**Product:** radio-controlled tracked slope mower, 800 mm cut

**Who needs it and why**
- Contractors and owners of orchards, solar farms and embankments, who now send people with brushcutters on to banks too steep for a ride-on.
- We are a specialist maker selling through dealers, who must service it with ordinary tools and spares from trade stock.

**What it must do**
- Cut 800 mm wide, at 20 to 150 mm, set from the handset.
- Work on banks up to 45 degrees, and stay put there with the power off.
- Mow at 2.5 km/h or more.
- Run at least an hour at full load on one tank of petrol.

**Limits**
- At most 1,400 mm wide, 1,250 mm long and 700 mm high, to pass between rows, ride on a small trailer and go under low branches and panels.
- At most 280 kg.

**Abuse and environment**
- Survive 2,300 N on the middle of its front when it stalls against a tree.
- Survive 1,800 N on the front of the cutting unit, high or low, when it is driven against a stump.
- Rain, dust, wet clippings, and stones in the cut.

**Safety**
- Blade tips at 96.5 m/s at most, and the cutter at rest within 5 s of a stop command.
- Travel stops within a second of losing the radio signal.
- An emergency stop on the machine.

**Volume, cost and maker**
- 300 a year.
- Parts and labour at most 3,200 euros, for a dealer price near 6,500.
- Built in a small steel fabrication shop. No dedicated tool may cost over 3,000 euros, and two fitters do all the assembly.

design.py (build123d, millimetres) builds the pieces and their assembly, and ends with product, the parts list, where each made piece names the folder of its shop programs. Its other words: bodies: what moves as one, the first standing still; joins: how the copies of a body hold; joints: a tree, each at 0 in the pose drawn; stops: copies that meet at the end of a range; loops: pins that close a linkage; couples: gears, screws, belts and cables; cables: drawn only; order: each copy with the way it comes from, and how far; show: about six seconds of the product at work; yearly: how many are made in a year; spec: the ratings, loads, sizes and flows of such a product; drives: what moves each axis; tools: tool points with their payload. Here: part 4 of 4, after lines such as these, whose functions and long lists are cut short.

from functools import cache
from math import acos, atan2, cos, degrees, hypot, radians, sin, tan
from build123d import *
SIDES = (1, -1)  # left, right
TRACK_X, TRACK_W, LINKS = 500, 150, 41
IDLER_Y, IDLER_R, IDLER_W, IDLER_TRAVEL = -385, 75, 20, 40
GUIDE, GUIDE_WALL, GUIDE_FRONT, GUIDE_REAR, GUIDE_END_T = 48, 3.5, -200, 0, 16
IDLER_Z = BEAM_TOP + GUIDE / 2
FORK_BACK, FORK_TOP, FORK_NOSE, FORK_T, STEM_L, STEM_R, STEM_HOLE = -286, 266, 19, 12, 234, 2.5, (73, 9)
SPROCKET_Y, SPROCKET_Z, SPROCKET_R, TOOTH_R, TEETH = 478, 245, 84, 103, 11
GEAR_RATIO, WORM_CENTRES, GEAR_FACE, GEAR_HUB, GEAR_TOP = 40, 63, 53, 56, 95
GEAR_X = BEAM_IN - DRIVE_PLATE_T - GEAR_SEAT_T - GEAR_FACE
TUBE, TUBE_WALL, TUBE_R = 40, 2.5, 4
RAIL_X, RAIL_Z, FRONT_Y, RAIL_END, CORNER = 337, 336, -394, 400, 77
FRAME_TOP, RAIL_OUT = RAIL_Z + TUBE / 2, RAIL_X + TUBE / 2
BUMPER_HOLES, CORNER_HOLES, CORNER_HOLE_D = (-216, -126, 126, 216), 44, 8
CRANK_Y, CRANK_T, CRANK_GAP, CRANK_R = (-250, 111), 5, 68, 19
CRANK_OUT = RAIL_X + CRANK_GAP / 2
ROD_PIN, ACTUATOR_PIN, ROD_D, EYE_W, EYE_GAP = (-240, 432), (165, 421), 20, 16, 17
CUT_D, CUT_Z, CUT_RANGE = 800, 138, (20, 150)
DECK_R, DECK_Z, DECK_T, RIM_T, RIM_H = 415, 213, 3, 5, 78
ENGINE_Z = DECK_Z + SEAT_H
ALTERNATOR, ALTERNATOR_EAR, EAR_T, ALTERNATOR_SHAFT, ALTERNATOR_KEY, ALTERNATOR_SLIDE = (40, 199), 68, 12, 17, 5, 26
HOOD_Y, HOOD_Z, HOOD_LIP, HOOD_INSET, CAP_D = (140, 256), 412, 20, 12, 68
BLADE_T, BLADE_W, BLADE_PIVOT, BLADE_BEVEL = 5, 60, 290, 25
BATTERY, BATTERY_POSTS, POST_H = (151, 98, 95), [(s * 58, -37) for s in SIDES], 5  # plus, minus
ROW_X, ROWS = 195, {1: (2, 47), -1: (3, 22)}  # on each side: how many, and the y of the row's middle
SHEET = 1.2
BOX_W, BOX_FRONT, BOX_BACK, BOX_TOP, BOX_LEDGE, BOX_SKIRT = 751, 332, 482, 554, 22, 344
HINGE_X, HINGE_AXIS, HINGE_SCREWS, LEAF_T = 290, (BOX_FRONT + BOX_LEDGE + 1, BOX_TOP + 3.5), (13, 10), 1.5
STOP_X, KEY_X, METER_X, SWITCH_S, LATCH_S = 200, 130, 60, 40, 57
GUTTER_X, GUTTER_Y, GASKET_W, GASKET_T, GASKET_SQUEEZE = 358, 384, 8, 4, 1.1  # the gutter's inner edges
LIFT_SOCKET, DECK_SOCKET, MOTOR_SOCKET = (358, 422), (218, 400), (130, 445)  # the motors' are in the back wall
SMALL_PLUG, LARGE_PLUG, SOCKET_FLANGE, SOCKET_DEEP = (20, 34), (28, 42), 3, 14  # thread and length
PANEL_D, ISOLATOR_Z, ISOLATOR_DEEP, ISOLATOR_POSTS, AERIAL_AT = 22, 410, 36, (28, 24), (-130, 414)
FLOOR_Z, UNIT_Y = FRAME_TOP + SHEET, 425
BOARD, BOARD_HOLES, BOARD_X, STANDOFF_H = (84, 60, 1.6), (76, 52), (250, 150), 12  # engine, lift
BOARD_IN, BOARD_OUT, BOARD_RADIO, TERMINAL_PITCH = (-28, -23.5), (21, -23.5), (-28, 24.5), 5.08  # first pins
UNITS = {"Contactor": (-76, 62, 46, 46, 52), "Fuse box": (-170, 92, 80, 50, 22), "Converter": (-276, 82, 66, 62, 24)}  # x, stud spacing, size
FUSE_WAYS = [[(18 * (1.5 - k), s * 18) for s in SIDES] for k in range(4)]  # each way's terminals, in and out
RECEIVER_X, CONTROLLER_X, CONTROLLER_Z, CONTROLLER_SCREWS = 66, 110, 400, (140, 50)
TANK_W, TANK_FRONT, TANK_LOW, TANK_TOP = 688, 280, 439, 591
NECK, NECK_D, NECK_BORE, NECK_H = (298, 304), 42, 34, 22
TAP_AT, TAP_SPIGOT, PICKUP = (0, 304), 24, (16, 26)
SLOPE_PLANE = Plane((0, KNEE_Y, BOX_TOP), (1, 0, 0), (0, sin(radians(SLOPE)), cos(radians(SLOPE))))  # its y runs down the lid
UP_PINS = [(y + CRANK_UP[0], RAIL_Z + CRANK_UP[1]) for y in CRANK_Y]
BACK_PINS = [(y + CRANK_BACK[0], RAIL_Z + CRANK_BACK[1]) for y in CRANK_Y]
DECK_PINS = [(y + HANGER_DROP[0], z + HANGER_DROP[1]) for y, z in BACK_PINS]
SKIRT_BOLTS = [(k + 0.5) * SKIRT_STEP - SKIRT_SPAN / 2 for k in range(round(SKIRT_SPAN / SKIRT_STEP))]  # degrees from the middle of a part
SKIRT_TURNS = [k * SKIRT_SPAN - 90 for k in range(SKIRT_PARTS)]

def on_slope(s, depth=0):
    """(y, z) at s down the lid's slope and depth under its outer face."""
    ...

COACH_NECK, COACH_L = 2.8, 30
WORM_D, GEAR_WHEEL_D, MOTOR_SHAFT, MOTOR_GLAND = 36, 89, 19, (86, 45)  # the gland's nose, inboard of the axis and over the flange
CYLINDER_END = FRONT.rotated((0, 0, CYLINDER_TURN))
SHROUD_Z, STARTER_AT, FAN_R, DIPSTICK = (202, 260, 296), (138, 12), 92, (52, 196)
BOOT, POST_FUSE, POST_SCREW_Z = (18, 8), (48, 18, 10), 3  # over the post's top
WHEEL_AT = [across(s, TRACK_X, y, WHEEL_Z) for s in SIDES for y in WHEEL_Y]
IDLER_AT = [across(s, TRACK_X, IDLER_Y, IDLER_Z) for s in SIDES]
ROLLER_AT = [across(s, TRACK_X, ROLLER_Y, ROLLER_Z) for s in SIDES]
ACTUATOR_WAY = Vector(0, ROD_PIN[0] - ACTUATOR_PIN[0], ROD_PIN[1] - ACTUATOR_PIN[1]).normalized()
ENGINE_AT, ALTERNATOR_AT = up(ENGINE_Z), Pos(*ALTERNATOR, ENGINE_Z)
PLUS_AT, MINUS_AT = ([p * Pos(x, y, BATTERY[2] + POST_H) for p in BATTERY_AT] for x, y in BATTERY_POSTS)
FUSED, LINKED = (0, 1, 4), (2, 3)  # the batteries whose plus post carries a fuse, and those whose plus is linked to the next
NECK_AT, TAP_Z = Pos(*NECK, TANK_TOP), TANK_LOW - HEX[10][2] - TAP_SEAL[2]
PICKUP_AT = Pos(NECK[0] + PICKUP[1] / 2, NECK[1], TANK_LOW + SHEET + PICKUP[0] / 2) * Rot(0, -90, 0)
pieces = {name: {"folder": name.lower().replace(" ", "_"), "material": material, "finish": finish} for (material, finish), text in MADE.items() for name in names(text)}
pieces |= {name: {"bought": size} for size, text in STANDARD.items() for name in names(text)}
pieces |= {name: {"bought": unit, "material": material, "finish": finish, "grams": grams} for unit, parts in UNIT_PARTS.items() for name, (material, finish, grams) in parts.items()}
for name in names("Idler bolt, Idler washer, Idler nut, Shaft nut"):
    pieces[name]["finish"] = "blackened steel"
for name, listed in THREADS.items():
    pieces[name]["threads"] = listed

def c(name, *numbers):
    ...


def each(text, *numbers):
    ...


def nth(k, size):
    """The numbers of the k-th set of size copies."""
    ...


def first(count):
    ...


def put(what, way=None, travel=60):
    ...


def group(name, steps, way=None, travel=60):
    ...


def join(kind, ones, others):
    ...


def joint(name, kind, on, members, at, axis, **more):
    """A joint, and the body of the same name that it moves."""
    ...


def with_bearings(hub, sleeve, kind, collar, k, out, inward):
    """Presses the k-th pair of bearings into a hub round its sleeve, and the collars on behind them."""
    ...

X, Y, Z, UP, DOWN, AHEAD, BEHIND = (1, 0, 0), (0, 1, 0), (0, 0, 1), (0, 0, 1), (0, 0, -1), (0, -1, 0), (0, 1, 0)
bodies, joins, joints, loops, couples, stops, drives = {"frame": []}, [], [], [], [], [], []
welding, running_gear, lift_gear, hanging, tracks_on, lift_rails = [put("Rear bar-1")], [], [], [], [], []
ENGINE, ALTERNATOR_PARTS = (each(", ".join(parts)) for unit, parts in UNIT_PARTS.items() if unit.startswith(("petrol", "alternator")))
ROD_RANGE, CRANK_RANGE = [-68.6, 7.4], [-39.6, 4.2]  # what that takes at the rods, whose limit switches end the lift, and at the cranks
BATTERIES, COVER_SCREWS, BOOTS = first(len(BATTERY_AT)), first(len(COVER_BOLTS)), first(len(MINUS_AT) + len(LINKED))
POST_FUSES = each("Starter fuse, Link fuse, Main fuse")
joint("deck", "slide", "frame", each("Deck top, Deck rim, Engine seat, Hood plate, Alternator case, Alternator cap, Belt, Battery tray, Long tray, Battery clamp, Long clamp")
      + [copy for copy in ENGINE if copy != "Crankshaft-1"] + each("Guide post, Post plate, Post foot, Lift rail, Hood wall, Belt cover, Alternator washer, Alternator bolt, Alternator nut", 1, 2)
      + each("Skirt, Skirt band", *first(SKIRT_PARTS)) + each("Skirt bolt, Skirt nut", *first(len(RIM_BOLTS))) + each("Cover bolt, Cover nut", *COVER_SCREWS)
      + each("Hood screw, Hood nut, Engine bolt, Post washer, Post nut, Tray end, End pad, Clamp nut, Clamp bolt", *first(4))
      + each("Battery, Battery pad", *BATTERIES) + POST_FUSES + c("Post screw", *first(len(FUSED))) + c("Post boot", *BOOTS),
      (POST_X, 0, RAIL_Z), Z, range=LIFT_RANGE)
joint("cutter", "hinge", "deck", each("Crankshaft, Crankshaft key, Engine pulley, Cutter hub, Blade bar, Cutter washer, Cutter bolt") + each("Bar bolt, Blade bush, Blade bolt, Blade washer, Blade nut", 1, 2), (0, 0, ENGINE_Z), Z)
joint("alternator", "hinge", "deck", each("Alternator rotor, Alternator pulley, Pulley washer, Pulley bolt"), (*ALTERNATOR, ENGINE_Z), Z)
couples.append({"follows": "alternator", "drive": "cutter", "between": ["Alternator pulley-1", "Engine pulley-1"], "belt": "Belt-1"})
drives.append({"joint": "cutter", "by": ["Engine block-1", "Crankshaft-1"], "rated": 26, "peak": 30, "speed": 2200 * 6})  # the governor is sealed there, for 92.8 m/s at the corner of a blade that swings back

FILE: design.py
for k, (s, side) in enumerate(zip(SIDES, ("left", "right")), 1):
    out, inward, two, four = (s, 0, 0), (-s, 0, 0), nth(k, 2), nth(k, 4)
    rail, beam, sprocket = f"Side rail-{k}", f"Track beam-{k}", f"{side} sprocket"
    joint(f"{side} blade", "hinge", "cutter", c("Blade", k), (s * BLADE_PIVOT, 0, CUT_Z), Z, holds_by="load")  # flung out by its spin; it swings back from a stone

    # MIG welds of the frame, made in a jig
    join("weld", [rail], ["Rear bar-1", *each("Corner bar, Rail cap, Front leg, Rear leg, Middle brace", k), *c("Rail bush", *two), *c("Rail sleeve", *four)])
    join("weld", c("Corner bar", k), ["Front bar-1"])
    join("weld", [beam], each("Drive plate, Idler guide, Roller stand, Front leg", k) + c("Gusset", *two))
    join("weld", c("Drive plate", k), c("Gusset", *two) + each("Rear leg, Gear seat", k))
    join("weld", c("Idler guide", k), c("Guide end", k))
    join("weld", c("Roller stand", k), each("Roller fork, Middle brace", k))
    welding += [put(rail, out), put(c("Rail bush", *two), out, 80), put(c("Rail sleeve", *four), DOWN), put(c("Rail cap", k), BEHIND), put(c("Corner bar", k), AHEAD), put(each("Front leg, Rear leg, Middle brace", k), out),
                *group(f"{side} beam", [put(beam), put(c("Drive plate", k), inward), put(c("Gear seat", k), inward), put(c("Gusset", *two), UP, 90), put(c("Idler guide", k), UP), put(c("Guide end", k), UP),
                                        put(c("Roller stand", k), UP), put(c("Roller fork", k), UP)], out, 120)]

    # Sprocket, worm gearbox and motor
    joint(sprocket, "hinge", "frame", each("Gearbox wheel, Drive shaft, Gearbox key, Sprocket key, Shaft spacer, Sprocket hub, Sprocket web, Sprocket rim", k) + each("End washer, Shaft nut", *two), (s * GEAR_X, SPROCKET_Y, SPROCKET_Z), X)
    joint(f"{side} rotor", "hinge", "frame", each("Motor rotor, Gearbox worm", k), (s * GEAR_X, SPROCKET_Y + WORM_CENTRES, SPROCKET_Z), Z)
    couples.append({"follows": f"{side} rotor", "drive": sprocket, "ratio": GEAR_RATIO, "between": each("Gearbox worm, Gearbox wheel", k), "unit": True})
    # 4.8 N m (8 at the controller's 50 A) x 40 x 0.7 through the worm; 75 rpm is 3 km/h
    drives.append({"joint": sprocket, "by": each("Motor stator, Motor rotor", k), "rated": 134, "peak": 200, "speed": 3000 * 6 / GEAR_RATIO, "brake": True})
    join("weld", c("Sprocket web", k), each("Sprocket hub, Sprocket rim", k))
    running_gear += [
        put(each("Gearbox case, Gearbox wheel, Gearbox worm", k), inward), put(c("Gearbox washer", *four), out, 10), put(c("Gearbox bolt", *four), out, 35),
        put(each("Motor case, Motor stator, Motor rotor, Motor brake, Motor cowl", k), UP), put(c("Motor bolt", *four), UP, 30),
        *group(f"{side} shaft", [put(c("Drive shaft", k)), put(c("Gearbox key", k), BEHIND, 15), put(c("Shaft spacer", k), out, 140), put(c("Sprocket key", k), BEHIND, 15)], out, 180),
        *group(sprocket, [put(c("Sprocket hub", k)), put(c("Sprocket web", k), out), put(c("Sprocket rim", k), out)], out, 90),
        put(c("End washer", two[0]), out, 35), put(c("Shaft nut", two[0]), out, 30), put(c("End washer", two[1]), inward, 35), put(c("Shaft nut", two[1]), inward, 30)]

    # Road wheels
    for n in four:
        wheel, hub = f"{side} wheel {n - four[0] + 1}", f"Wheel hub-{n}"
        a, b = nth(n, 2)
        joint(wheel, "hinge", "frame", [hub, *each("Wheel dish, Wheel bearing outer", a, b)], WHEEL_AT[n - 1].position, X)
        couples.append({"follows": wheel, "drive": sprocket, "between": [f"Wheel dish-{a}", f"Sprocket rim-{k}"], "belt": f"Track-{k}"})
        join("weld", [hub], c("Wheel dish", a, b))
        rims = group(wheel + " rims", [put(hub), put(c("Wheel dish", a), out), put(c("Wheel dish", b), inward)])
        running_gear += [*group(wheel, rims + with_bearings(hub, f"Wheel sleeve-{n}", "Wheel", "Axle collar", n, out, inward), DOWN, 120),
                         put(c("Wheel bolt", n), inward, 170), put(c("Wheel washer", n), out, 35), put(c("Wheel nut", n), out, 30)]

    # Idler on its slide, and the screw that tensions the track; the track's pull keeps the stem on the screw's tip.
    fork, idler, n = f"{side} idler slide", f"{side} idler", len(WHEEL_AT) + k
    joint(fork, "slide", "frame", each("Fork back, Idler stem, Idler sleeve, Idler bolt, Idler washer, Idler nut", k) + c("Fork cheek", *two) + each("Wheel bearing inner, Axle collar", *nth(n, 2)),
          (s * TRACK_X, GUIDE_FRONT, IDLER_Z), Y, range=[0, IDLER_TRAVEL], after={f"{side} tension screw": IDLER_TRAVEL * 180})
    joint(f"{side} tension screw", "screw", "frame", each("Tension screw, Tension nut", k), (s * TRACK_X, GUIDE_REAR, IDLER_Z), Y, pitch=2,
          range=[0, (GUIDE_REAR + GUIDE_END_T - FORK_BACK - STEM_L) * 180], comes_out=True)
    joint(idler, "hinge", fork, each("Idler hub, Idler rim", k) + c("Wheel bearing outer", *nth(n, 2)), IDLER_AT[k - 1].position, X)
    couples.append({"follows": idler, "drive": sprocket, "between": each("Idler rim, Sprocket rim", k), "belt": f"Track-{k}"})
    join("weld", c("Idler stem", k), c("Fork back", k))
    join("weld", c("Fork back", k), c("Fork cheek", *two))
    join("weld", c("Idler hub", k), c("Idler rim", k))
    rims = group(idler + " rim", [put(c("Idler hub", k)), put(c("Idler rim", k), out)])
    running_gear += [
        *group(fork, [*group(f"{side} fork", [put(c("Idler stem", k)), put(c("Fork back", k), AHEAD), put(c("Fork cheek", *two), AHEAD)]),
                      *group(idler, rims + with_bearings(f"Idler hub-{k}", f"Idler sleeve-{k}", "Wheel", "Axle collar", n, out, inward), AHEAD, 120),
                      put(c("Idler bolt", k), inward, 140), put(c("Idler washer", k), out, 35), put(c("Idler nut", k), out, 30)], AHEAD, 280),
        *group(f"{side} tension screw", [put(c("Tension screw", k)), put(c("Tension nut", k), AHEAD, 90)], BEHIND, 145)]

    # Carrier roller
    roller = f"{side} carrier roller"
    joint(roller, "hinge", "frame", c("Carrier roller", k) + c("Roller bearing outer", *two), ROLLER_AT[k - 1].position, X)
    couples.append({"follows": roller, "drive": sprocket, "between": each("Carrier roller, Sprocket rim", k), "belt": f"Track-{k}"})
    running_gear += [*group(roller, [put(c("Carrier roller", k)), *with_bearings(f"Carrier roller-{k}", f"Roller sleeve-{k}", "Roller", "Roller collar", k, out, inward)], UP),
                     put(c("Roller screw", k), out, 90), put(c("Roller nut", k), inward, 15)]

    tracks_on.append({"put": c("Track", k), "in_place": "threaded"})

    # Bell cranks, hangers, channel and actuator. A link pin is a bush that its bolt clamps to the channel or hanger.
    pin_parts, top_pins = "Link bush, Link bolt, Link nut", nth(k, 4)
    for end, n, y, top, back, low in zip(("front", "rear"), two, CRANK_Y, UP_PINS, BACK_PINS, DECK_PINS):
        crank, (a, b), upper, lower = f"{side} {end} crank", nth(n, 2), 8 + n, 12 + n
        joint(crank, "hinge", "frame", c("Crank plate", a, b) + each("Crank bridge, Pivot sleeve, Pivot bolt, Pivot washer, Pivot nut", n), (s * RAIL_X, y, RAIL_Z), X, range=CRANK_RANGE)
        joint(f"{side} {end} hanger", "hinge", crank, c("Hanger", n) + each(pin_parts, upper, lower), (s * CRANK_OUT, *back), X, range=[-2.8, 44.9])
        loops.append({"between": [f"{side} {end} hanger", "deck"], "at": [s * CRANK_OUT, *low], "axis": X})
        join("weld", c("Crank bridge", n), c("Crank plate", a, b))
        plates = group(crank + " plates", [put(c("Crank plate", a)), put(c("Crank bridge", n), inward), put(c("Crank plate", b), inward)])
        lift_gear += [put(c("Pivot sleeve", n), out, 75), *group(crank, [*plates, put(c("Link bush", a, upper), inward, 10), put(c("Link bush", b), out, 10), put(c("Link bolt", upper), inward, 35)], UP),
                      put(c("Pivot bolt", n), inward, 105), put(c("Pivot washer", n), out, 30), put(c("Pivot nut", n), out, 25)]
        lift_rails += [put(c("Link bush", lower), inward, 10), put(c("Link bolt", lower), inward, 35)]
        hanging += [put(c("Hanger", n), out, 25), put(c("Link nut", upper, lower), out, 20)]
    channel, case, rod = f"{side} channel", f"{side} actuator case", f"{side} actuator"
    joint(channel, "hinge", f"{side} front crank", c("Lift channel", k) + c("Rod lug", *two) + each(pin_parts, *top_pins) + each("Eye screw, Eye nut", two[0]), (s * RAIL_X, *UP_PINS[0]), X, range=[-a for a in CRANK_RANGE[::-1]])
    joint(case, "hinge", "frame", each("Actuator case, Actuator tube", k), (s * RAIL_X, *ACTUATOR_PIN), X, range=[-0.3, 2.1])
    joint(rod, "slide", case, c("Actuator rod", k), (s * RAIL_X, *ACTUATOR_PIN), ACTUATOR_WAY, range=ROD_RANGE)
    loops += [{"between": [channel, f"{side} rear crank"], "at": [s * RAIL_X, *UP_PINS[1]], "axis": X}, {"between": [rod, channel], "at": [s * RAIL_X, *ROD_PIN], "axis": X}]
    drives.append({"joint": rod, "by": each("Actuator tube, Actuator rod", k), "rated": 1500, "peak": 2000, "speed": 8, "brake": True})  # no brake but its self-locking screw
    join("weld", c("Lift channel", k), c("Rod lug", *two))
    join("weld", c("Actuator foot", k), c("Actuator ear", *two))
    join("press", c("Guide block", k), c("Guide bush", k))
    foot = group(f"{side} actuator foot", [put(c("Actuator foot", k)), put(c("Actuator ear", *two), UP)])
    lift_gear += [
        *group(channel, [put(c("Lift channel", k)), put(c("Rod lug", *two), DOWN)], UP, 80),
        put(c("Link bolt", *top_pins[::2]), inward, 31), put(c("Link nut", *top_pins[::2]), out, 20), put(c("Link bolt", *top_pins[1::2]), out, 31), put(c("Link nut", *top_pins[1::2]), inward, 20),
        *group(rod, [*foot, put(each("Actuator case, Actuator tube, Actuator rod", k), UP), put(c("Eye screw", two[1]), out, 45), put(c("Eye nut", two[1]), inward, 15)], BEHIND, 420),
        put(c("Foot screw", *two), UP, 65), put(c("Foot nut", *two), DOWN, 15), put(c("Eye screw", two[0]), out, 70), put(c("Eye nut", two[0]), inward, 35),
        *group(f"{side} post guide", [put(c("Guide block", k)), put(c("Guide bush", k), UP)], inward), put(c("Block shim", k), UP), put(c("Block screw", *two), out, 65)]
welding.append(put("Front bar-1", AHEAD))

# Deck
join("weld", ["Deck top-1"], each("Deck rim, Engine seat") + each("Lift rail, Post plate, Hood wall", 1, 2))
for k in (1, 2):
    join("weld", c("Post plate", k), ["Engine seat-1", *each("Lift rail, Post foot", k)])
join("press", ["Deck top-1"], c("Cover nut", *COVER_SCREWS))
for n, k in zip(BOOTS, [*range(len(MINUS_AT)), *LINKED]):
    join("press", c("Battery", k + 1), c("Post boot", n))
tray_steps, battery_steps = [], []
for k, (s, tray, clamp, row) in enumerate(((1, "Battery tray-1", "Battery clamp-1", BATTERIES[:ROWS[1][0]]), (-1, "Long tray-1", "Long clamp-1", BATTERIES[ROWS[1][0]:])), 1):
    join("weld", [tray], c("Post plate", k))
    join("glue", [clamp], c("Battery pad", *row))  # the pads are self-adhesive
    tray_steps.append(put(tray, UP))
    for n in nth(k, 2):
        join("weld", c("Tray end", n), ["Deck top-1", tray])
        join("press", c("Tray end", n), c("Clamp nut", n))
        join("glue", c("Tray end", n), c("End pad", n))
        tray_steps += group(f"tray end {n}", [put(c("Tray end", n)), put(c("Clamp nut", n), DOWN, 10)], UP, 130)
    battery_steps += [put(c("End pad", *nth(k, 2)), UP, 100), *[put(c("Battery", n), UP, 120) for n in row],
                      *group(f"clamp {k}", [put(clamp), put(c("Battery pad", *row), DOWN, 10)], UP), put(c("Clamp bolt", *nth(k, 2)), UP, 30)]
battery_steps += [put(POST_FUSES, UP, 20), put(c("Post screw", *first(len(FUSED))), UP, 20), put(c("Post boot", *BOOTS), UP, 20)]
deck_steps = [
    *group("deck shell", [put("Deck top-1"), put(c("Cover nut", *COVER_SCREWS), UP, 10), put("Deck rim-1", DOWN), put("Engine seat-1", UP), put(each("Lift rail, Hood wall", 1, 2), UP),
                          put(c("Post plate", 1, 2), UP), put(c("Post foot", 1, 2), UP), *tray_steps]), *battery_steps,
    {"put": ALTERNATOR_PARTS, "path": [[0, 0, 60], [-20, 0, 0], [0, 0, 180]]}, {"put": c("Alternator bolt", 1, 2), "path": [[0, 0, -COACH_L - 1], [-10, 0, 0], [0, 0, -100]]},
    put(c("Alternator washer", 1, 2), UP, 30), put(c("Alternator nut", 1, 2), UP, 30),
    put(ENGINE, UP, 250), put(c("Engine bolt", *first(4)), DOWN), {"put": ["Crankshaft key-1"], "path": [[6, 0, 0], [0, 0, -90]]}, put("Engine pulley-1", DOWN, 90),
    put("Alternator pulley-1", DOWN), put("Pulley washer-1", DOWN), put("Pulley bolt-1", DOWN),
    {"put": ["Belt-1"], "in_place": "wound"},  # an endless belt, rolled on to the pulleys with the alternator slid forward
    put(c("Belt cover", 1, 2), DOWN), put(c("Cover bolt", *COVER_SCREWS), DOWN, 20), put("Hood plate-1", UP, 35), put(c("Hood screw", *first(4)), UP, 15), put(c("Hood nut", *first(4)), DOWN, 15),
    put(c("Guide post", 1, 2), UP, 90), put(c("Post washer", 3, 4), DOWN, 30), put(c("Post nut", 3, 4), DOWN, 25), *lift_rails]
for k, middle in enumerate(SKIRT_TURNS, 1):
    radially = lambda a: (cos(radians(a)), sin(radians(a)), 0)
    deck_steps += [put(c("Skirt", k), radially(middle)), put(c("Skirt band", k), radially(middle))]
    for n, a in zip(nth(k, len(SKIRT_BOLTS)), SKIRT_BOLTS):
        deck_steps += [put(c("Skirt bolt", n), radially(middle + a), 20), {"put": c("Skirt nut", n), "path": [[-12 * v for v in radially(middle + a)], [0, 0, -90]]}]
deck_steps += [
    put("Cutter hub-1", DOWN, 80),
    *group("cutter", [put("Blade bar-1"), put(c("Blade", 1, 2), DOWN), put(c("Blade bush", 1, 2), DOWN), put(c("Blade bolt", 1, 2), DOWN), put(c("Blade washer", 1, 2), UP), put(c("Blade nut", 1, 2), UP)], DOWN),
    put(c("Bar bolt", 1, 2), DOWN, 30), put("Cutter washer-1", DOWN), put("Cutter bolt-1", DOWN)]

# Control box and tank. The latch keeps the lid shut, and the hinges' friction keeps it open. One fan blows in, the other out.
LID_OUT, LID_IN, LID_OPEN = tuple(SLOPE_PLANE.z_dir), tuple(-SLOPE_PLANE.z_dir), 114.5
joint("lid", "hinge", "frame", each("Box lid, Latch body, Stop switch, Stop button, Key switch, Voltmeter, Aerial") + c("Panel nut", *first(5)) + c("Hinge flap", 1, 2) + each("Hinge screw, Hinge nut", *nth(2, 4)),
      (0, *HINGE_AXIS), X, range=[0, LID_OPEN], after={"latch": 90}, holds_by=["Hinge flap-1", "Hinge leaf-1"])
joint("latch", "hinge", "lid", each("Latch knob, Latch cam, Latch screw"), (0, *on_slope(LATCH_S)), LID_OUT, range=[0, 90], holds_by=["Latch knob-1", "Latch body-1"])
stops += [{"joint": "lid", "at": 0, "between": ["Box lid-1", "Box floor-1"]}, {"joint": "lid", "at": LID_OPEN, "between": ["Box lid-1", "Fuel cap-1"]}]
join("weld", ["Box front-1"], ["Box floor-1", "Box gutter-1", *c("Box end", 1, 2)])
join("weld", ["Box floor-1", "Box gutter-1"], c("Box end", 1, 2))  # the gutter is seam welded, water tight
join("press", ["Box floor-1"], c("Standoff", *first(8)) + c("Unit stud", *first(6)))
join("press", ["Box front-1"], c("Hinge nut", *first(4)))
join("press", ["Box lid-1"], c("Hinge nut", *nth(2, 4)))
join("glue", ["Box floor-1"], ["Receiver-1"])  # on a self-adhesive pad
join("glue", ["Box gutter-1"], ["Lid gasket-1"])
join("weld", ["Tank shell-1"], each("Tank front, Tank neck, Tap nut") + c("Tank end", 1, 2) + c("Tank stud", *first(4)))  # TIG, fuel tight all round; the studs are stud welded
join("weld", ["Tank front-1"], c("Tank end", 1, 2))
box_steps = [
    *group("box shell", [put("Box floor-1"), put(c("Standoff", *first(8)) + c("Unit stud", *first(6)), DOWN, 15),
                         *group("box front", [put("Box front-1"), put(c("Hinge nut", *first(4)), DOWN, 10), put("Box gutter-1", BEHIND)], AHEAD), put("Box end-1", X), put("Box end-2", (-1, 0, 0))]),
    put("Lid gasket-1", UP), put(each("Lift socket, Deck socket", 1, 2), AHEAD, 20), put(c("Motor socket", 1, 2), BEHIND, 20),
    {"put": c("Small socket nut", 1), "path": [[0, 20, 0], [-40, 50, 0], [0, 0, 200]]}, {"put": c("Small socket nut", 2), "path": [[0, 20, 0], [40, 50, 0], [0, 0, 200]]},
    {"put": c("Large socket nut", 1, 2), "path": [[0, 80, 0], [0, 0, 200]]}, {"put": c("Large socket nut", 3, 4), "path": [[0, -50, 0], [0, 0, 200]]},
    {"put": ["Isolator-1"], "path": [[0, -45, 0], [0, 0, 200]]}, put(c("Panel nut", 6), BEHIND, 35),
    {"put": c("Controller", 1, 2), "path": [[0, 0, 30], [0, 60, 0], [0, 0, 200]]}, put(c("Controller screw", *first(8)), AHEAD, 15),
    put(c("Relay board", 1, 2), UP, 220), put(c("Board screw", *first(8)), UP, 10), put(each("Contactor, Converter, Fuse box, Receiver"), UP, 220), put(c("Unit nut", *first(6)), UP, 12)]
box_fitting = [*[{"put": c(name, *first(4)), "path": [[0, 0, 65], [0, 45, 0], [0, 0, 200]]} for name in ("Box washer", "Box bolt")], put(c("Box nut", *first(4)), DOWN, 18)]
for k, s in enumerate(SIDES, 1):
    past_gutter = [[-s * 25, 0, 0], [0, 7, 0], [0, 0, 200]]
    box_fitting += [{"put": c("Fan", k), "path": past_gutter}, put(c("Fan screw", *nth(k, 4)), (s, 0, 0), 40), {"put": c("Fan nut", *nth(k, 4)), "path": past_gutter},
                    put(each("Lift plug, Deck plug", k), AHEAD, 15), put(c("Motor plug", k), BEHIND, 15)]
tank = [put("Tank shell-1"), put("Tank neck-1", UP), put("Tap nut-1", DOWN), put(c("Tank stud", *first(4)), BEHIND), put("Tank end-1", X), put("Tank end-2", (-1, 0, 0)), put("Tank front-1", AHEAD)]
lid = [put("Box lid-1"), put(c("Hinge nut", *nth(2, 4)), DOWN, 10), put(each("Latch body, Latch knob"), LID_OUT), put(each("Stop switch, Stop button"), LID_OUT), put(each("Key switch, Voltmeter"), LID_OUT),
       put("Aerial-1", UP), put(c("Panel nut", 5), DOWN, 20), put(c("Panel nut", *first(4)), LID_IN, 40), put("Latch cam-1", LID_IN, 10), put("Latch screw-1", LID_IN, 12),
       put(each("Hinge leaf, Hinge flap", 1), UP), put(each("Hinge leaf, Hinge flap", 2), UP), put(c("Hinge screw", *nth(2, 4)), UP, 15)]

order = [
    *group("deck", deck_steps),
    *group("chassis", [*group("frame", welding), put(c("Ballast", 1, 2), AHEAD), put(c("Ballast screw", *first(len(BUMPER_HOLES))), BEHIND, 65), *lift_gear, *running_gear], UP, 450),
    *hanging, put(c("Post washer", 1, 2), UP, 30), put(c("Post nut", 1, 2), UP, 25),  # they are no stop for the lift: they catch the deck if the machine is hoisted with its hangers off
    *group("box", box_steps, UP), *box_fitting,
    *group("tank", [*group("tank shell", tank), put("Tap seal-1", DOWN, 10), put("Fuel tap-1", DOWN, 30), put("Fuel pickup-1", UP, 190), put(each("Fuel cap, Cap key"), UP)], AHEAD, 20),
    {"put": c("Tank nut", *first(4)), "path": [[0, 70, 0], [0, 0, 100]]},
    {"group": "lid", "steps": lid}, {"put": ["@lid"], "path": [list(SLOPE_PLANE.y_dir * -10.5), [0, 8, 30], [0, 0, 100]]}, put(c("Hinge screw", *first(4)), UP, 15), *tracks_on]


def cable(d, finish, *route):
    """A cable along corners, each rounded to over three diameters. A name says which body carries the corners after it; between two bodies it hangs free."""
    runs, body = [], "frame"
    for item in route:
        if isinstance(item, str):
            body = item
        elif not runs or runs[-1][0] != body:
            runs.append((body, [Vector(item)]))
        elif (Vector(item) - runs[-1][1][-1]).length > 0.01:
            runs[-1][1].append(Vector(item))
    through = []
    for body, corners in runs:
        ways = [(b - a).normalized() for a, b in zip(corners, corners[1:])]
        points = [(corners[0], ways[0])]
        for corner, a, b in zip(corners[1:], ways, ways[1:]):
            back = 3.3 * d * tan(radians(a.get_angle(b)) / 2)
            points += [(corner - a * back, a), (corner + b * back, b)]
        points.append((corners[-1], ways[-1]))
        through += [[body, [round(v, 1) for v in p], [round(v, 3) for v in way]] for k, (p, way) in enumerate(points) if k == 0 or (p - points[k - 1][0]).length > 1]
    cables.append({"d": d, "finish": finish, "through": through})


def over(a, b, z, lane=None):
    """Up from a to the height z, along the lane (a y), and down on to b."""
    lane = b[1] if lane is None else lane
    return [a, (a[0], a[1], z), (a[0], lane, z), (b[0], lane, z), (b[0], b[1], z), b]


def hop(a, b, z):
    return [a, (a[0], a[1], z), (b[0], b[1], z), b]


def shifted(route, x):
    return [p if isinstance(p, str) else (p[0] + x, p[1], p[2]) for p in route]


def at_post(place, along=0, high=BOOT[1]):
    """On top of a battery post's boot, or along its fuse."""
    return tuple((place * Pos(-along, 0, high)).position)


def post_fuse(k):
    """The far and the near way of the k-th battery's fuse, as seen from its post."""
    return [at_post(PLUS_AT[k], along, POST_FUSE[2]) for along in (32, 18)]


def rising(start, z, *onward):
    """Up from start to the height z, and on through places (x, y) at that height."""
    return [start, *[(x, y, z) for x, y in (start[:2], *onward)]]


def terminal(name, s):
    x, _, length, _, height = UNITS[name]
    return x + s * length / 4, UNIT_Y, FLOOR_Z + height + 5


def fuse(way):
    """Its terminals, in and out."""
    x, _, _, _, height = UNITS["Fuse box"]
    return [(x + u, UNIT_Y + v, FLOOR_Z + height + 5) for u, v in FUSE_WAYS[way]]


def on_board(k, pin, x=0):
    """At the mouth of a screw terminal of the k-th relay board."""
    return BOARD_X[k] + pin[0] + TERMINAL_PITCH / 2 + x, UNIT_Y + pin[1] - 4, FRAME_TOP + STANDOFF_H + BOARD[2] + 3


def on_controller(x):
    return x, BOX_FRONT + 13, CONTROLLER_Z + 35


def on_isolator(pole, way):
    """Poles and ways (in, out) are -1 and 1."""
    return pole * ISOLATOR_POSTS[0] / 2, BOX_BACK - SHEET - ISOLATOR_DEEP - POST_H, ISOLATOR_Z + way * ISOLATOR_POSTS[1] / 2


def under_lid(x, deep):
    return x, *on_slope(SWITCH_S, deep)


def on_cylinder(x, z, out):
    return tuple((ENGINE_AT * Location(CYLINDER_END) * Pos(x, z, out)).position)


def to_lid(start, end, way=-1, ahead=True):
    """From a terminal that faces ahead or up to a unit under the lid, with a bight along the hinge that lets the lid open."""
    (x, y, z), lane, top = end, GUTTER_Y + 6, BOX_TOP - 14
    leaving = [(start[0], LANE, start[2]), (start[0], LANE, 470)] if ahead else [(start[0], start[1], 470)]
    arriving = [(x, y - 13, z - 22), (x, y - 13, z - 8)] if y > AERIAL_AT[1] else [(x, y, z - 14)]
    return [start, *leaving, (start[0], lane, top), (x + way * 160, lane, top), (x + way * 160, lane, top - 14), "lid", *arriving, end]


# Rails and their cables; all inside the box is. Each lead is fused at the battery post that feeds it, and the engine's block is the common earth.
#   48 V, 100 A  four batteries in series, with a 100 A fuse between the rows > 100 A fuse > right deck plug > isolator > contactor > fuse box; back by the left deck plug (16 mm2)
#                fuse box > 60 A each > both controllers (10 mm2), and > 10 A > converter. The alternator charges the string through the 40 A fuse (6 mm2)
#                each controller > motor plug > three phases, Hall sensors and the 48 V spring brake, in one cable
#                coil: 3 A fuse > key switch > stop button > contactor; when it drops, tracks and lift stop and the brakes fall in. The voltmeter is behind the key
#   24 V, 10 A   converter > both fans, and the lift's relay board > lift plugs > both actuators (3 A each; their limit switches are inside them)
#   12 V, 150 A  the engine's own battery > 150 A fuse > starter (16 mm2), along which the engine's regulator charges it back
#                that battery > 5 A fuse > left deck plug > second poles of isolator, key switch and stop button > the engine's relay board
#                > left deck plug > starter solenoid and run relay; when that drops, engine and cutter stop
#   5 V, 0.1 A   left controller > receiver, whose channels go to both controllers and both relay boards; its aerial stands on the lid
# The box unplugs from deck, motors and actuators. Leads end on ring lugs or screw terminals and are tied down, and hoses are clipped on their spigots; lugs, ties and clips aren't drawn
cables, RED, BLACK_LEAD, SLEEVE = [], "#b3221c rubber", "black rubber", "#141416 plastic"
MM16, MM10, MM6, CONTROL_D, CONDUIT_D = 7.5, 6.5, 4.5, 5.5, 18.5  # over the insulation; the conduit's bore is 14.3
LANE, INSIDE = BOX_FRONT + 44, BOX_FRONT + SOCKET_DEEP
COIL_FUSE, CONVERTER_FUSE, LEFT_FUSE, RIGHT_FUSE = (fuse(way) for way in range(len(FUSE_WAYS)))
LIVE, SWITCHED, MINUS, RIGHT_MINUS = terminal("Contactor", 1), terminal("Contactor", -1), on_controller(120), on_controller(-70)
COIL = [(UNITS["Contactor"][0] + s * 10, UNIT_Y - UNITS["Contactor"][3] / 2, FLOOR_Z + 26) for s in SIDES]
VOLTS_24 = [(UNITS["Converter"][0] + x, UNIT_Y - UNITS["Converter"][3] / 2, FLOOR_Z + z) for x, z in ((20, 11), (8, 19), (-20, 19))]

# 48 V in the box, and to the motors
(x, z), (x_in, _, z_in), (_, _, z_out) = DECK_SOCKET, on_isolator(-1, -1), on_isolator(-1, 1)
cable(MM16, RED, (-x, INSIDE, z), (-x, LANE, z), (x_in, LANE, z_in), on_isolator(-1, -1))
cable(MM16, RED, on_isolator(-1, 1), *hop((x_in, 412, z_out), LIVE, 478))
cable(MM16, RED, *hop(LIVE, COIL_FUSE[0], 444))
cable(MM16, RED, *hop(SWITCHED, CONVERTER_FUSE[0], 454))
cable(MM10, RED, *over(LEFT_FUSE[1], on_controller(70), 498))
cable(MM10, RED, *over(RIGHT_FUSE[1], on_controller(-120), 490))
cable(MM16, BLACK_LEAD, (x, INSIDE, z), *hop((x, LANE, z), MINUS, 468))
cable(MM10, BLACK_LEAD, *hop(MINUS, RIGHT_MINUS, 476))
cable(2.5, RED, *hop(CONVERTER_FUSE[1], terminal("Converter", 1), 404))
cable(2.5, BLACK_LEAD, *over(terminal("Converter", -1), RIGHT_MINUS, 462))
for s in SIDES:
    (x, z), (nose, high), y = MOTOR_SOCKET, MOTOR_GLAND, SPROCKET_Y + WORM_CENTRES
    gland = (s * (GEAR_X - nose), y, SPROCKET_Z + GEAR_TOP + high)
    cable(10, BLACK_LEAD, *rising(on_controller(s * 175), 482, (s * 140, 400)), (s * x, 440, z), (s * x, BOX_BACK - SOCKET_DEEP, z))
    cable(12, BLACK_LEAD, (s * x, BOX_BACK + LARGE_PLUG[1], z), (s * x, y + 43, z), (s * 235, *gland[1:]), gland)

# Key switch, stop button and voltmeter
for start, ahead, key, stop, deep in ((COIL_FUSE[1], False, (-6, -2), -2, 46), (on_isolator(1, 1), True, (2, 6), 2, 49)):
    cable(2, RED, *to_lid(start, under_lid(KEY_X + key[0], 36), ahead=ahead))
    cable(2, RED, "lid", under_lid(KEY_X + key[1], 36), under_lid(KEY_X + key[1], deep), under_lid(STOP_X + stop, deep), under_lid(STOP_X + stop, 36))
cable(2, RED, *to_lid(COIL[0], under_lid(STOP_X - 6, 36)))
cable(2, RED, "lid", under_lid(KEY_X - 2, 36), under_lid(KEY_X - 2, 46), under_lid(METER_X + 4, 46), under_lid(METER_X + 4, 22))
cable(2, BLACK_LEAD, *to_lid(terminal("Converter", -1), under_lid(METER_X - 4, 22), ahead=False))
cable(2, RED, *to_lid(on_board(0, BOARD_IN, -2.5), under_lid(STOP_X + 6, 36)))
for start, end in ((COIL[1], RIGHT_MINUS), (on_board(0, BOARD_IN, 2.5), MINUS)):
    cable(2, BLACK_LEAD, start, *hop((start[0], LANE + 8, start[2]), end, 456))

# 12 V between the left deck socket, the isolator and the engine's board
(x, z), (x_in, _, z_in), out = DECK_SOCKET, on_isolator(1, -1), on_board(0, BOARD_OUT)
cable(2, RED, (x - 7, INSIDE, z), (x - 7, LANE - 6, z), (x_in, LANE - 6, z_in), on_isolator(1, -1))
cable(4, BLACK_LEAD, out, (out[0], LANE, out[2]), (x + 7, LANE, z - 4), (x + 7, INSIDE, z - 4))

# 24 V: fans and lift
x, y, z = on_board(1, BOARD_IN)
cable(5, BLACK_LEAD, VOLTS_24[0], (VOLTS_24[0][0], LANE, VOLTS_24[0][2]), (x, LANE, z), (x, y, z))
for s, side, (x, y, z) in zip(SIDES, ("left", "right"), VOLTS_24[1:]):
    cable(3, BLACK_LEAD, (x, y, z), (x, LANE - 6, z), (s * 322, LANE - 6, z), (s * 322, 384, 432), (s * (BOX_W / 2 - 25), 384, 432))
    (x, y, z), (x_out, z_out) = on_board(1, BOARD_OUT), LIFT_SOCKET
    cable(6, BLACK_LEAD, (x, y, z), (x, LANE, z), (s * 270, LANE, z), (s * 310, LANE - 6, z_out), (s * x_out, LANE - 6, z_out), (s * x_out, INSIDE, z_out))
    outside = [(s * x_out, BOX_FRONT - SMALL_PLUG[1], z_out), (s * x_out, 282, z_out), (s * RAIL_X, 235, z_out)]
    cable(6, BLACK_LEAD, *outside, (s * RAIL_X, 220, z_out), f"{side} actuator case", (s * RAIL_X, 189, 450), (s * RAIL_X, 177, 480), (s * RAIL_X, 150.5, 477))
    cable(12, SLEEVE, *outside)

# Radio: the programs of handset, controllers and relay boards aren't part of this design
for k, end in enumerate((on_controller(45), on_controller(-45), *[(x + BOARD_RADIO[0] + 2.5, UNIT_Y + BOARD_RADIO[1], FRAME_TOP + STANDOFF_H + BOARD[2] + 3) for x in BOARD_X])):
    cable(2, "#7a4a1e rubber", *hop((RECEIVER_X - 18, UNIT_Y - 8 + 5 * k, FLOOR_Z + 9), end, 448 if k < 2 else 400))
cable(2, BLACK_LEAD, *to_lid((RECEIVER_X + 15, UNIT_Y, FLOOR_Z + 15), (*AERIAL_AT, BOX_TOP - 16), 1, False))

# From the deck plugs, in corrugated conduit that arches to follow the lift: plus on the right; minus and the engine's three control cores on the left
x, z = DECK_SOCKET
ARCH = [(0, BOX_FRONT - LARGE_PLUG[1], z), (0, 285, z), "deck", (0, 110, 450), (0, 90, 430), (0, 90, 386)]
STARTER_PLUG, (STARTER_FUSE, CONTROL_FUSE), (MAIN_FUSE, CHARGE_FUSE) = (STARTER_AT[0] + 22.5, STARTER_AT[1] + 11), post_fuse(FUSED[0]), post_fuse(FUSED[2])[::-1]
for s in SIDES:
    cable(CONDUIT_D, SLEEVE, *shifted(ARCH, s * x))
cable(MM16, RED, *shifted(ARCH, -x), *rising(MAIN_FUSE, 360, (-x, 90))[::-1])
cable(MM16, BLACK_LEAD, *shifted(ARCH, x + 3), (x + 3, 90, 374), at_post(MINUS_AT[1]))
cable(CONTROL_D, BLACK_LEAD, *shifted(ARCH, x - 4), (x - 4, 90, 366), (185, 35, 366), (*STARTER_PLUG, 366))

# On the deck: links of the string, starter, earth straps and alternator
for k in LINKED:
    cable(MM16, BLACK_LEAD, "deck", at_post(PLUS_AT[k], -BOOT[0] / 2, 1), at_post(MINUS_AT[k + 1], BOOT[0] / 2, 1))
end = at_post(MINUS_AT[LINKED[0]])
cable(MM16, RED, "deck", *rising(post_fuse(FUSED[1])[0], 360, (190, HOOD_Y[1] + 12), (-190, HOOD_Y[1] + 12), end[:2]), end)
cable(MM16, RED, "deck", *rising(STARTER_FUSE, 378, (STARTER_AT[0] + 24.6, STARTER_AT[1] - 4)))
cable(2.5, RED, "deck", *rising(CONTROL_FUSE, 358, STARTER_PLUG))
for k, earth in enumerate(((104, -30), (92, 57))):
    cable(MM16, BLACK_LEAD, "deck", *rising(at_post(MINUS_AT[k]), 357, earth))
cable(MM6, RED, "deck", *rising(CHARGE_FUSE, 353, (-150, -100), (-150, 128), (-22, 128), (ALTERNATOR[0] - 33, ALTERNATOR[1] - 38)))
cable(MM6, BLACK_LEAD, "deck", (ALTERNATOR[0], ALTERNATOR[1] - 52, 360), (ALTERNATOR[0], 100.5, 360))
cable(6, BLACK_LEAD, "deck", on_cylinder(62, 184, 178), on_cylinder(62, SHROUD_Z[0], 152))  # ignition lead

# Fuel hoses: pick-up > tap > pump > carburettor. The first is limp, and long enough to reach each end of the tank
(x, y), low = TAP_AT, PICKUP_AT.position.Z
cable(7, BLACK_LEAD, (x, y, TAP_Z + TAP_SPIGOT), (x, y, 490), (x + 70, y, 490), (x + 150, y, low), (NECK[0] - PICKUP[1] / 2, y, low))
cable(10, BLACK_LEAD, (x + 26, y, TAP_Z - 9), (110, y, TAP_Z - 9), (160, 262, 405), (168, 230, 398), "deck", (214, -124, 450), on_cylinder(62, 218, 260), on_cylinder(16, 255, 263))
cable(10, BLACK_LEAD, "deck", on_cylinder(-16, 255, 263), (122, -238, 464), (84, -244, ENGINE_Z + 205))

product = {
    "name": "Radio-controlled tracked slope mower, 800 mm cut",
    "yearly": 300,
    "pieces": pieces,
    "bodies": bodies,
    "joins": joins,
    "joints": joints,
    "stops": stops,
    "loops": loops,
    "couples": couples,
    "drives": drives,
    "tools": [{"on": "Blade-1", "at": [CUT_D / 2, 0, CUT_Z], "payload_kg": 0}],
    "cables": cables,
    "order": order,
    "show": [
        {"move": {"left actuator": -55, "cutter": -720}, "seconds": 1.5},
        {"move": {"left sprocket": 360, "right sprocket": 360, "cutter": -2880}, "seconds": 2, "steady": True},
        {"move": {"left sprocket": 540, "right sprocket": 180, "cutter": -3960}, "seconds": 1, "steady": True},
        {"move": {"left actuator": 0, "cutter": -4680}, "seconds": 1.5}],
    "spec": {
        "size": [1188, 1104, 620], "volts": 48,
        "grams": 268000,
        "work": [{"drive": "left actuator", "by": "motor", "out": "deck", "travel": CUT_RANGE[1] - CUT_RANGE[0], "rated": 1500}],  # the load is the deck's own weight
        "flows": [{"of": "petrol", "bar": 0, "in": [*NECK, TANK_TOP + 2], "out": [TAP_AT[0] + 24, TAP_AT[1], TAP_Z - 9], "bore": 4}],
        "loads": [{"joint": "left sprocket", "newton_metres": 200},
                  {"on": "Front bar-1", "newtons": 2300, "way": BEHIND, "at": [0, FRONT_Y - TUBE / 2, RAIL_Z]},  # stalled against a tree
                  {"on": "Deck top-1", "newtons": 1800, "way": BEHIND, "at": [0, -DECK_R, DECK_Z - DECK_T / 2]},  # pushed against a stump until the tracks slip
                  {"on": "Deck rim-1", "newtons": 1800, "way": BEHIND, "at": [0, -DECK_R, DECK_Z - DECK_T - RIM_H + RIM_T]}]},  # the same, low on the rim
}
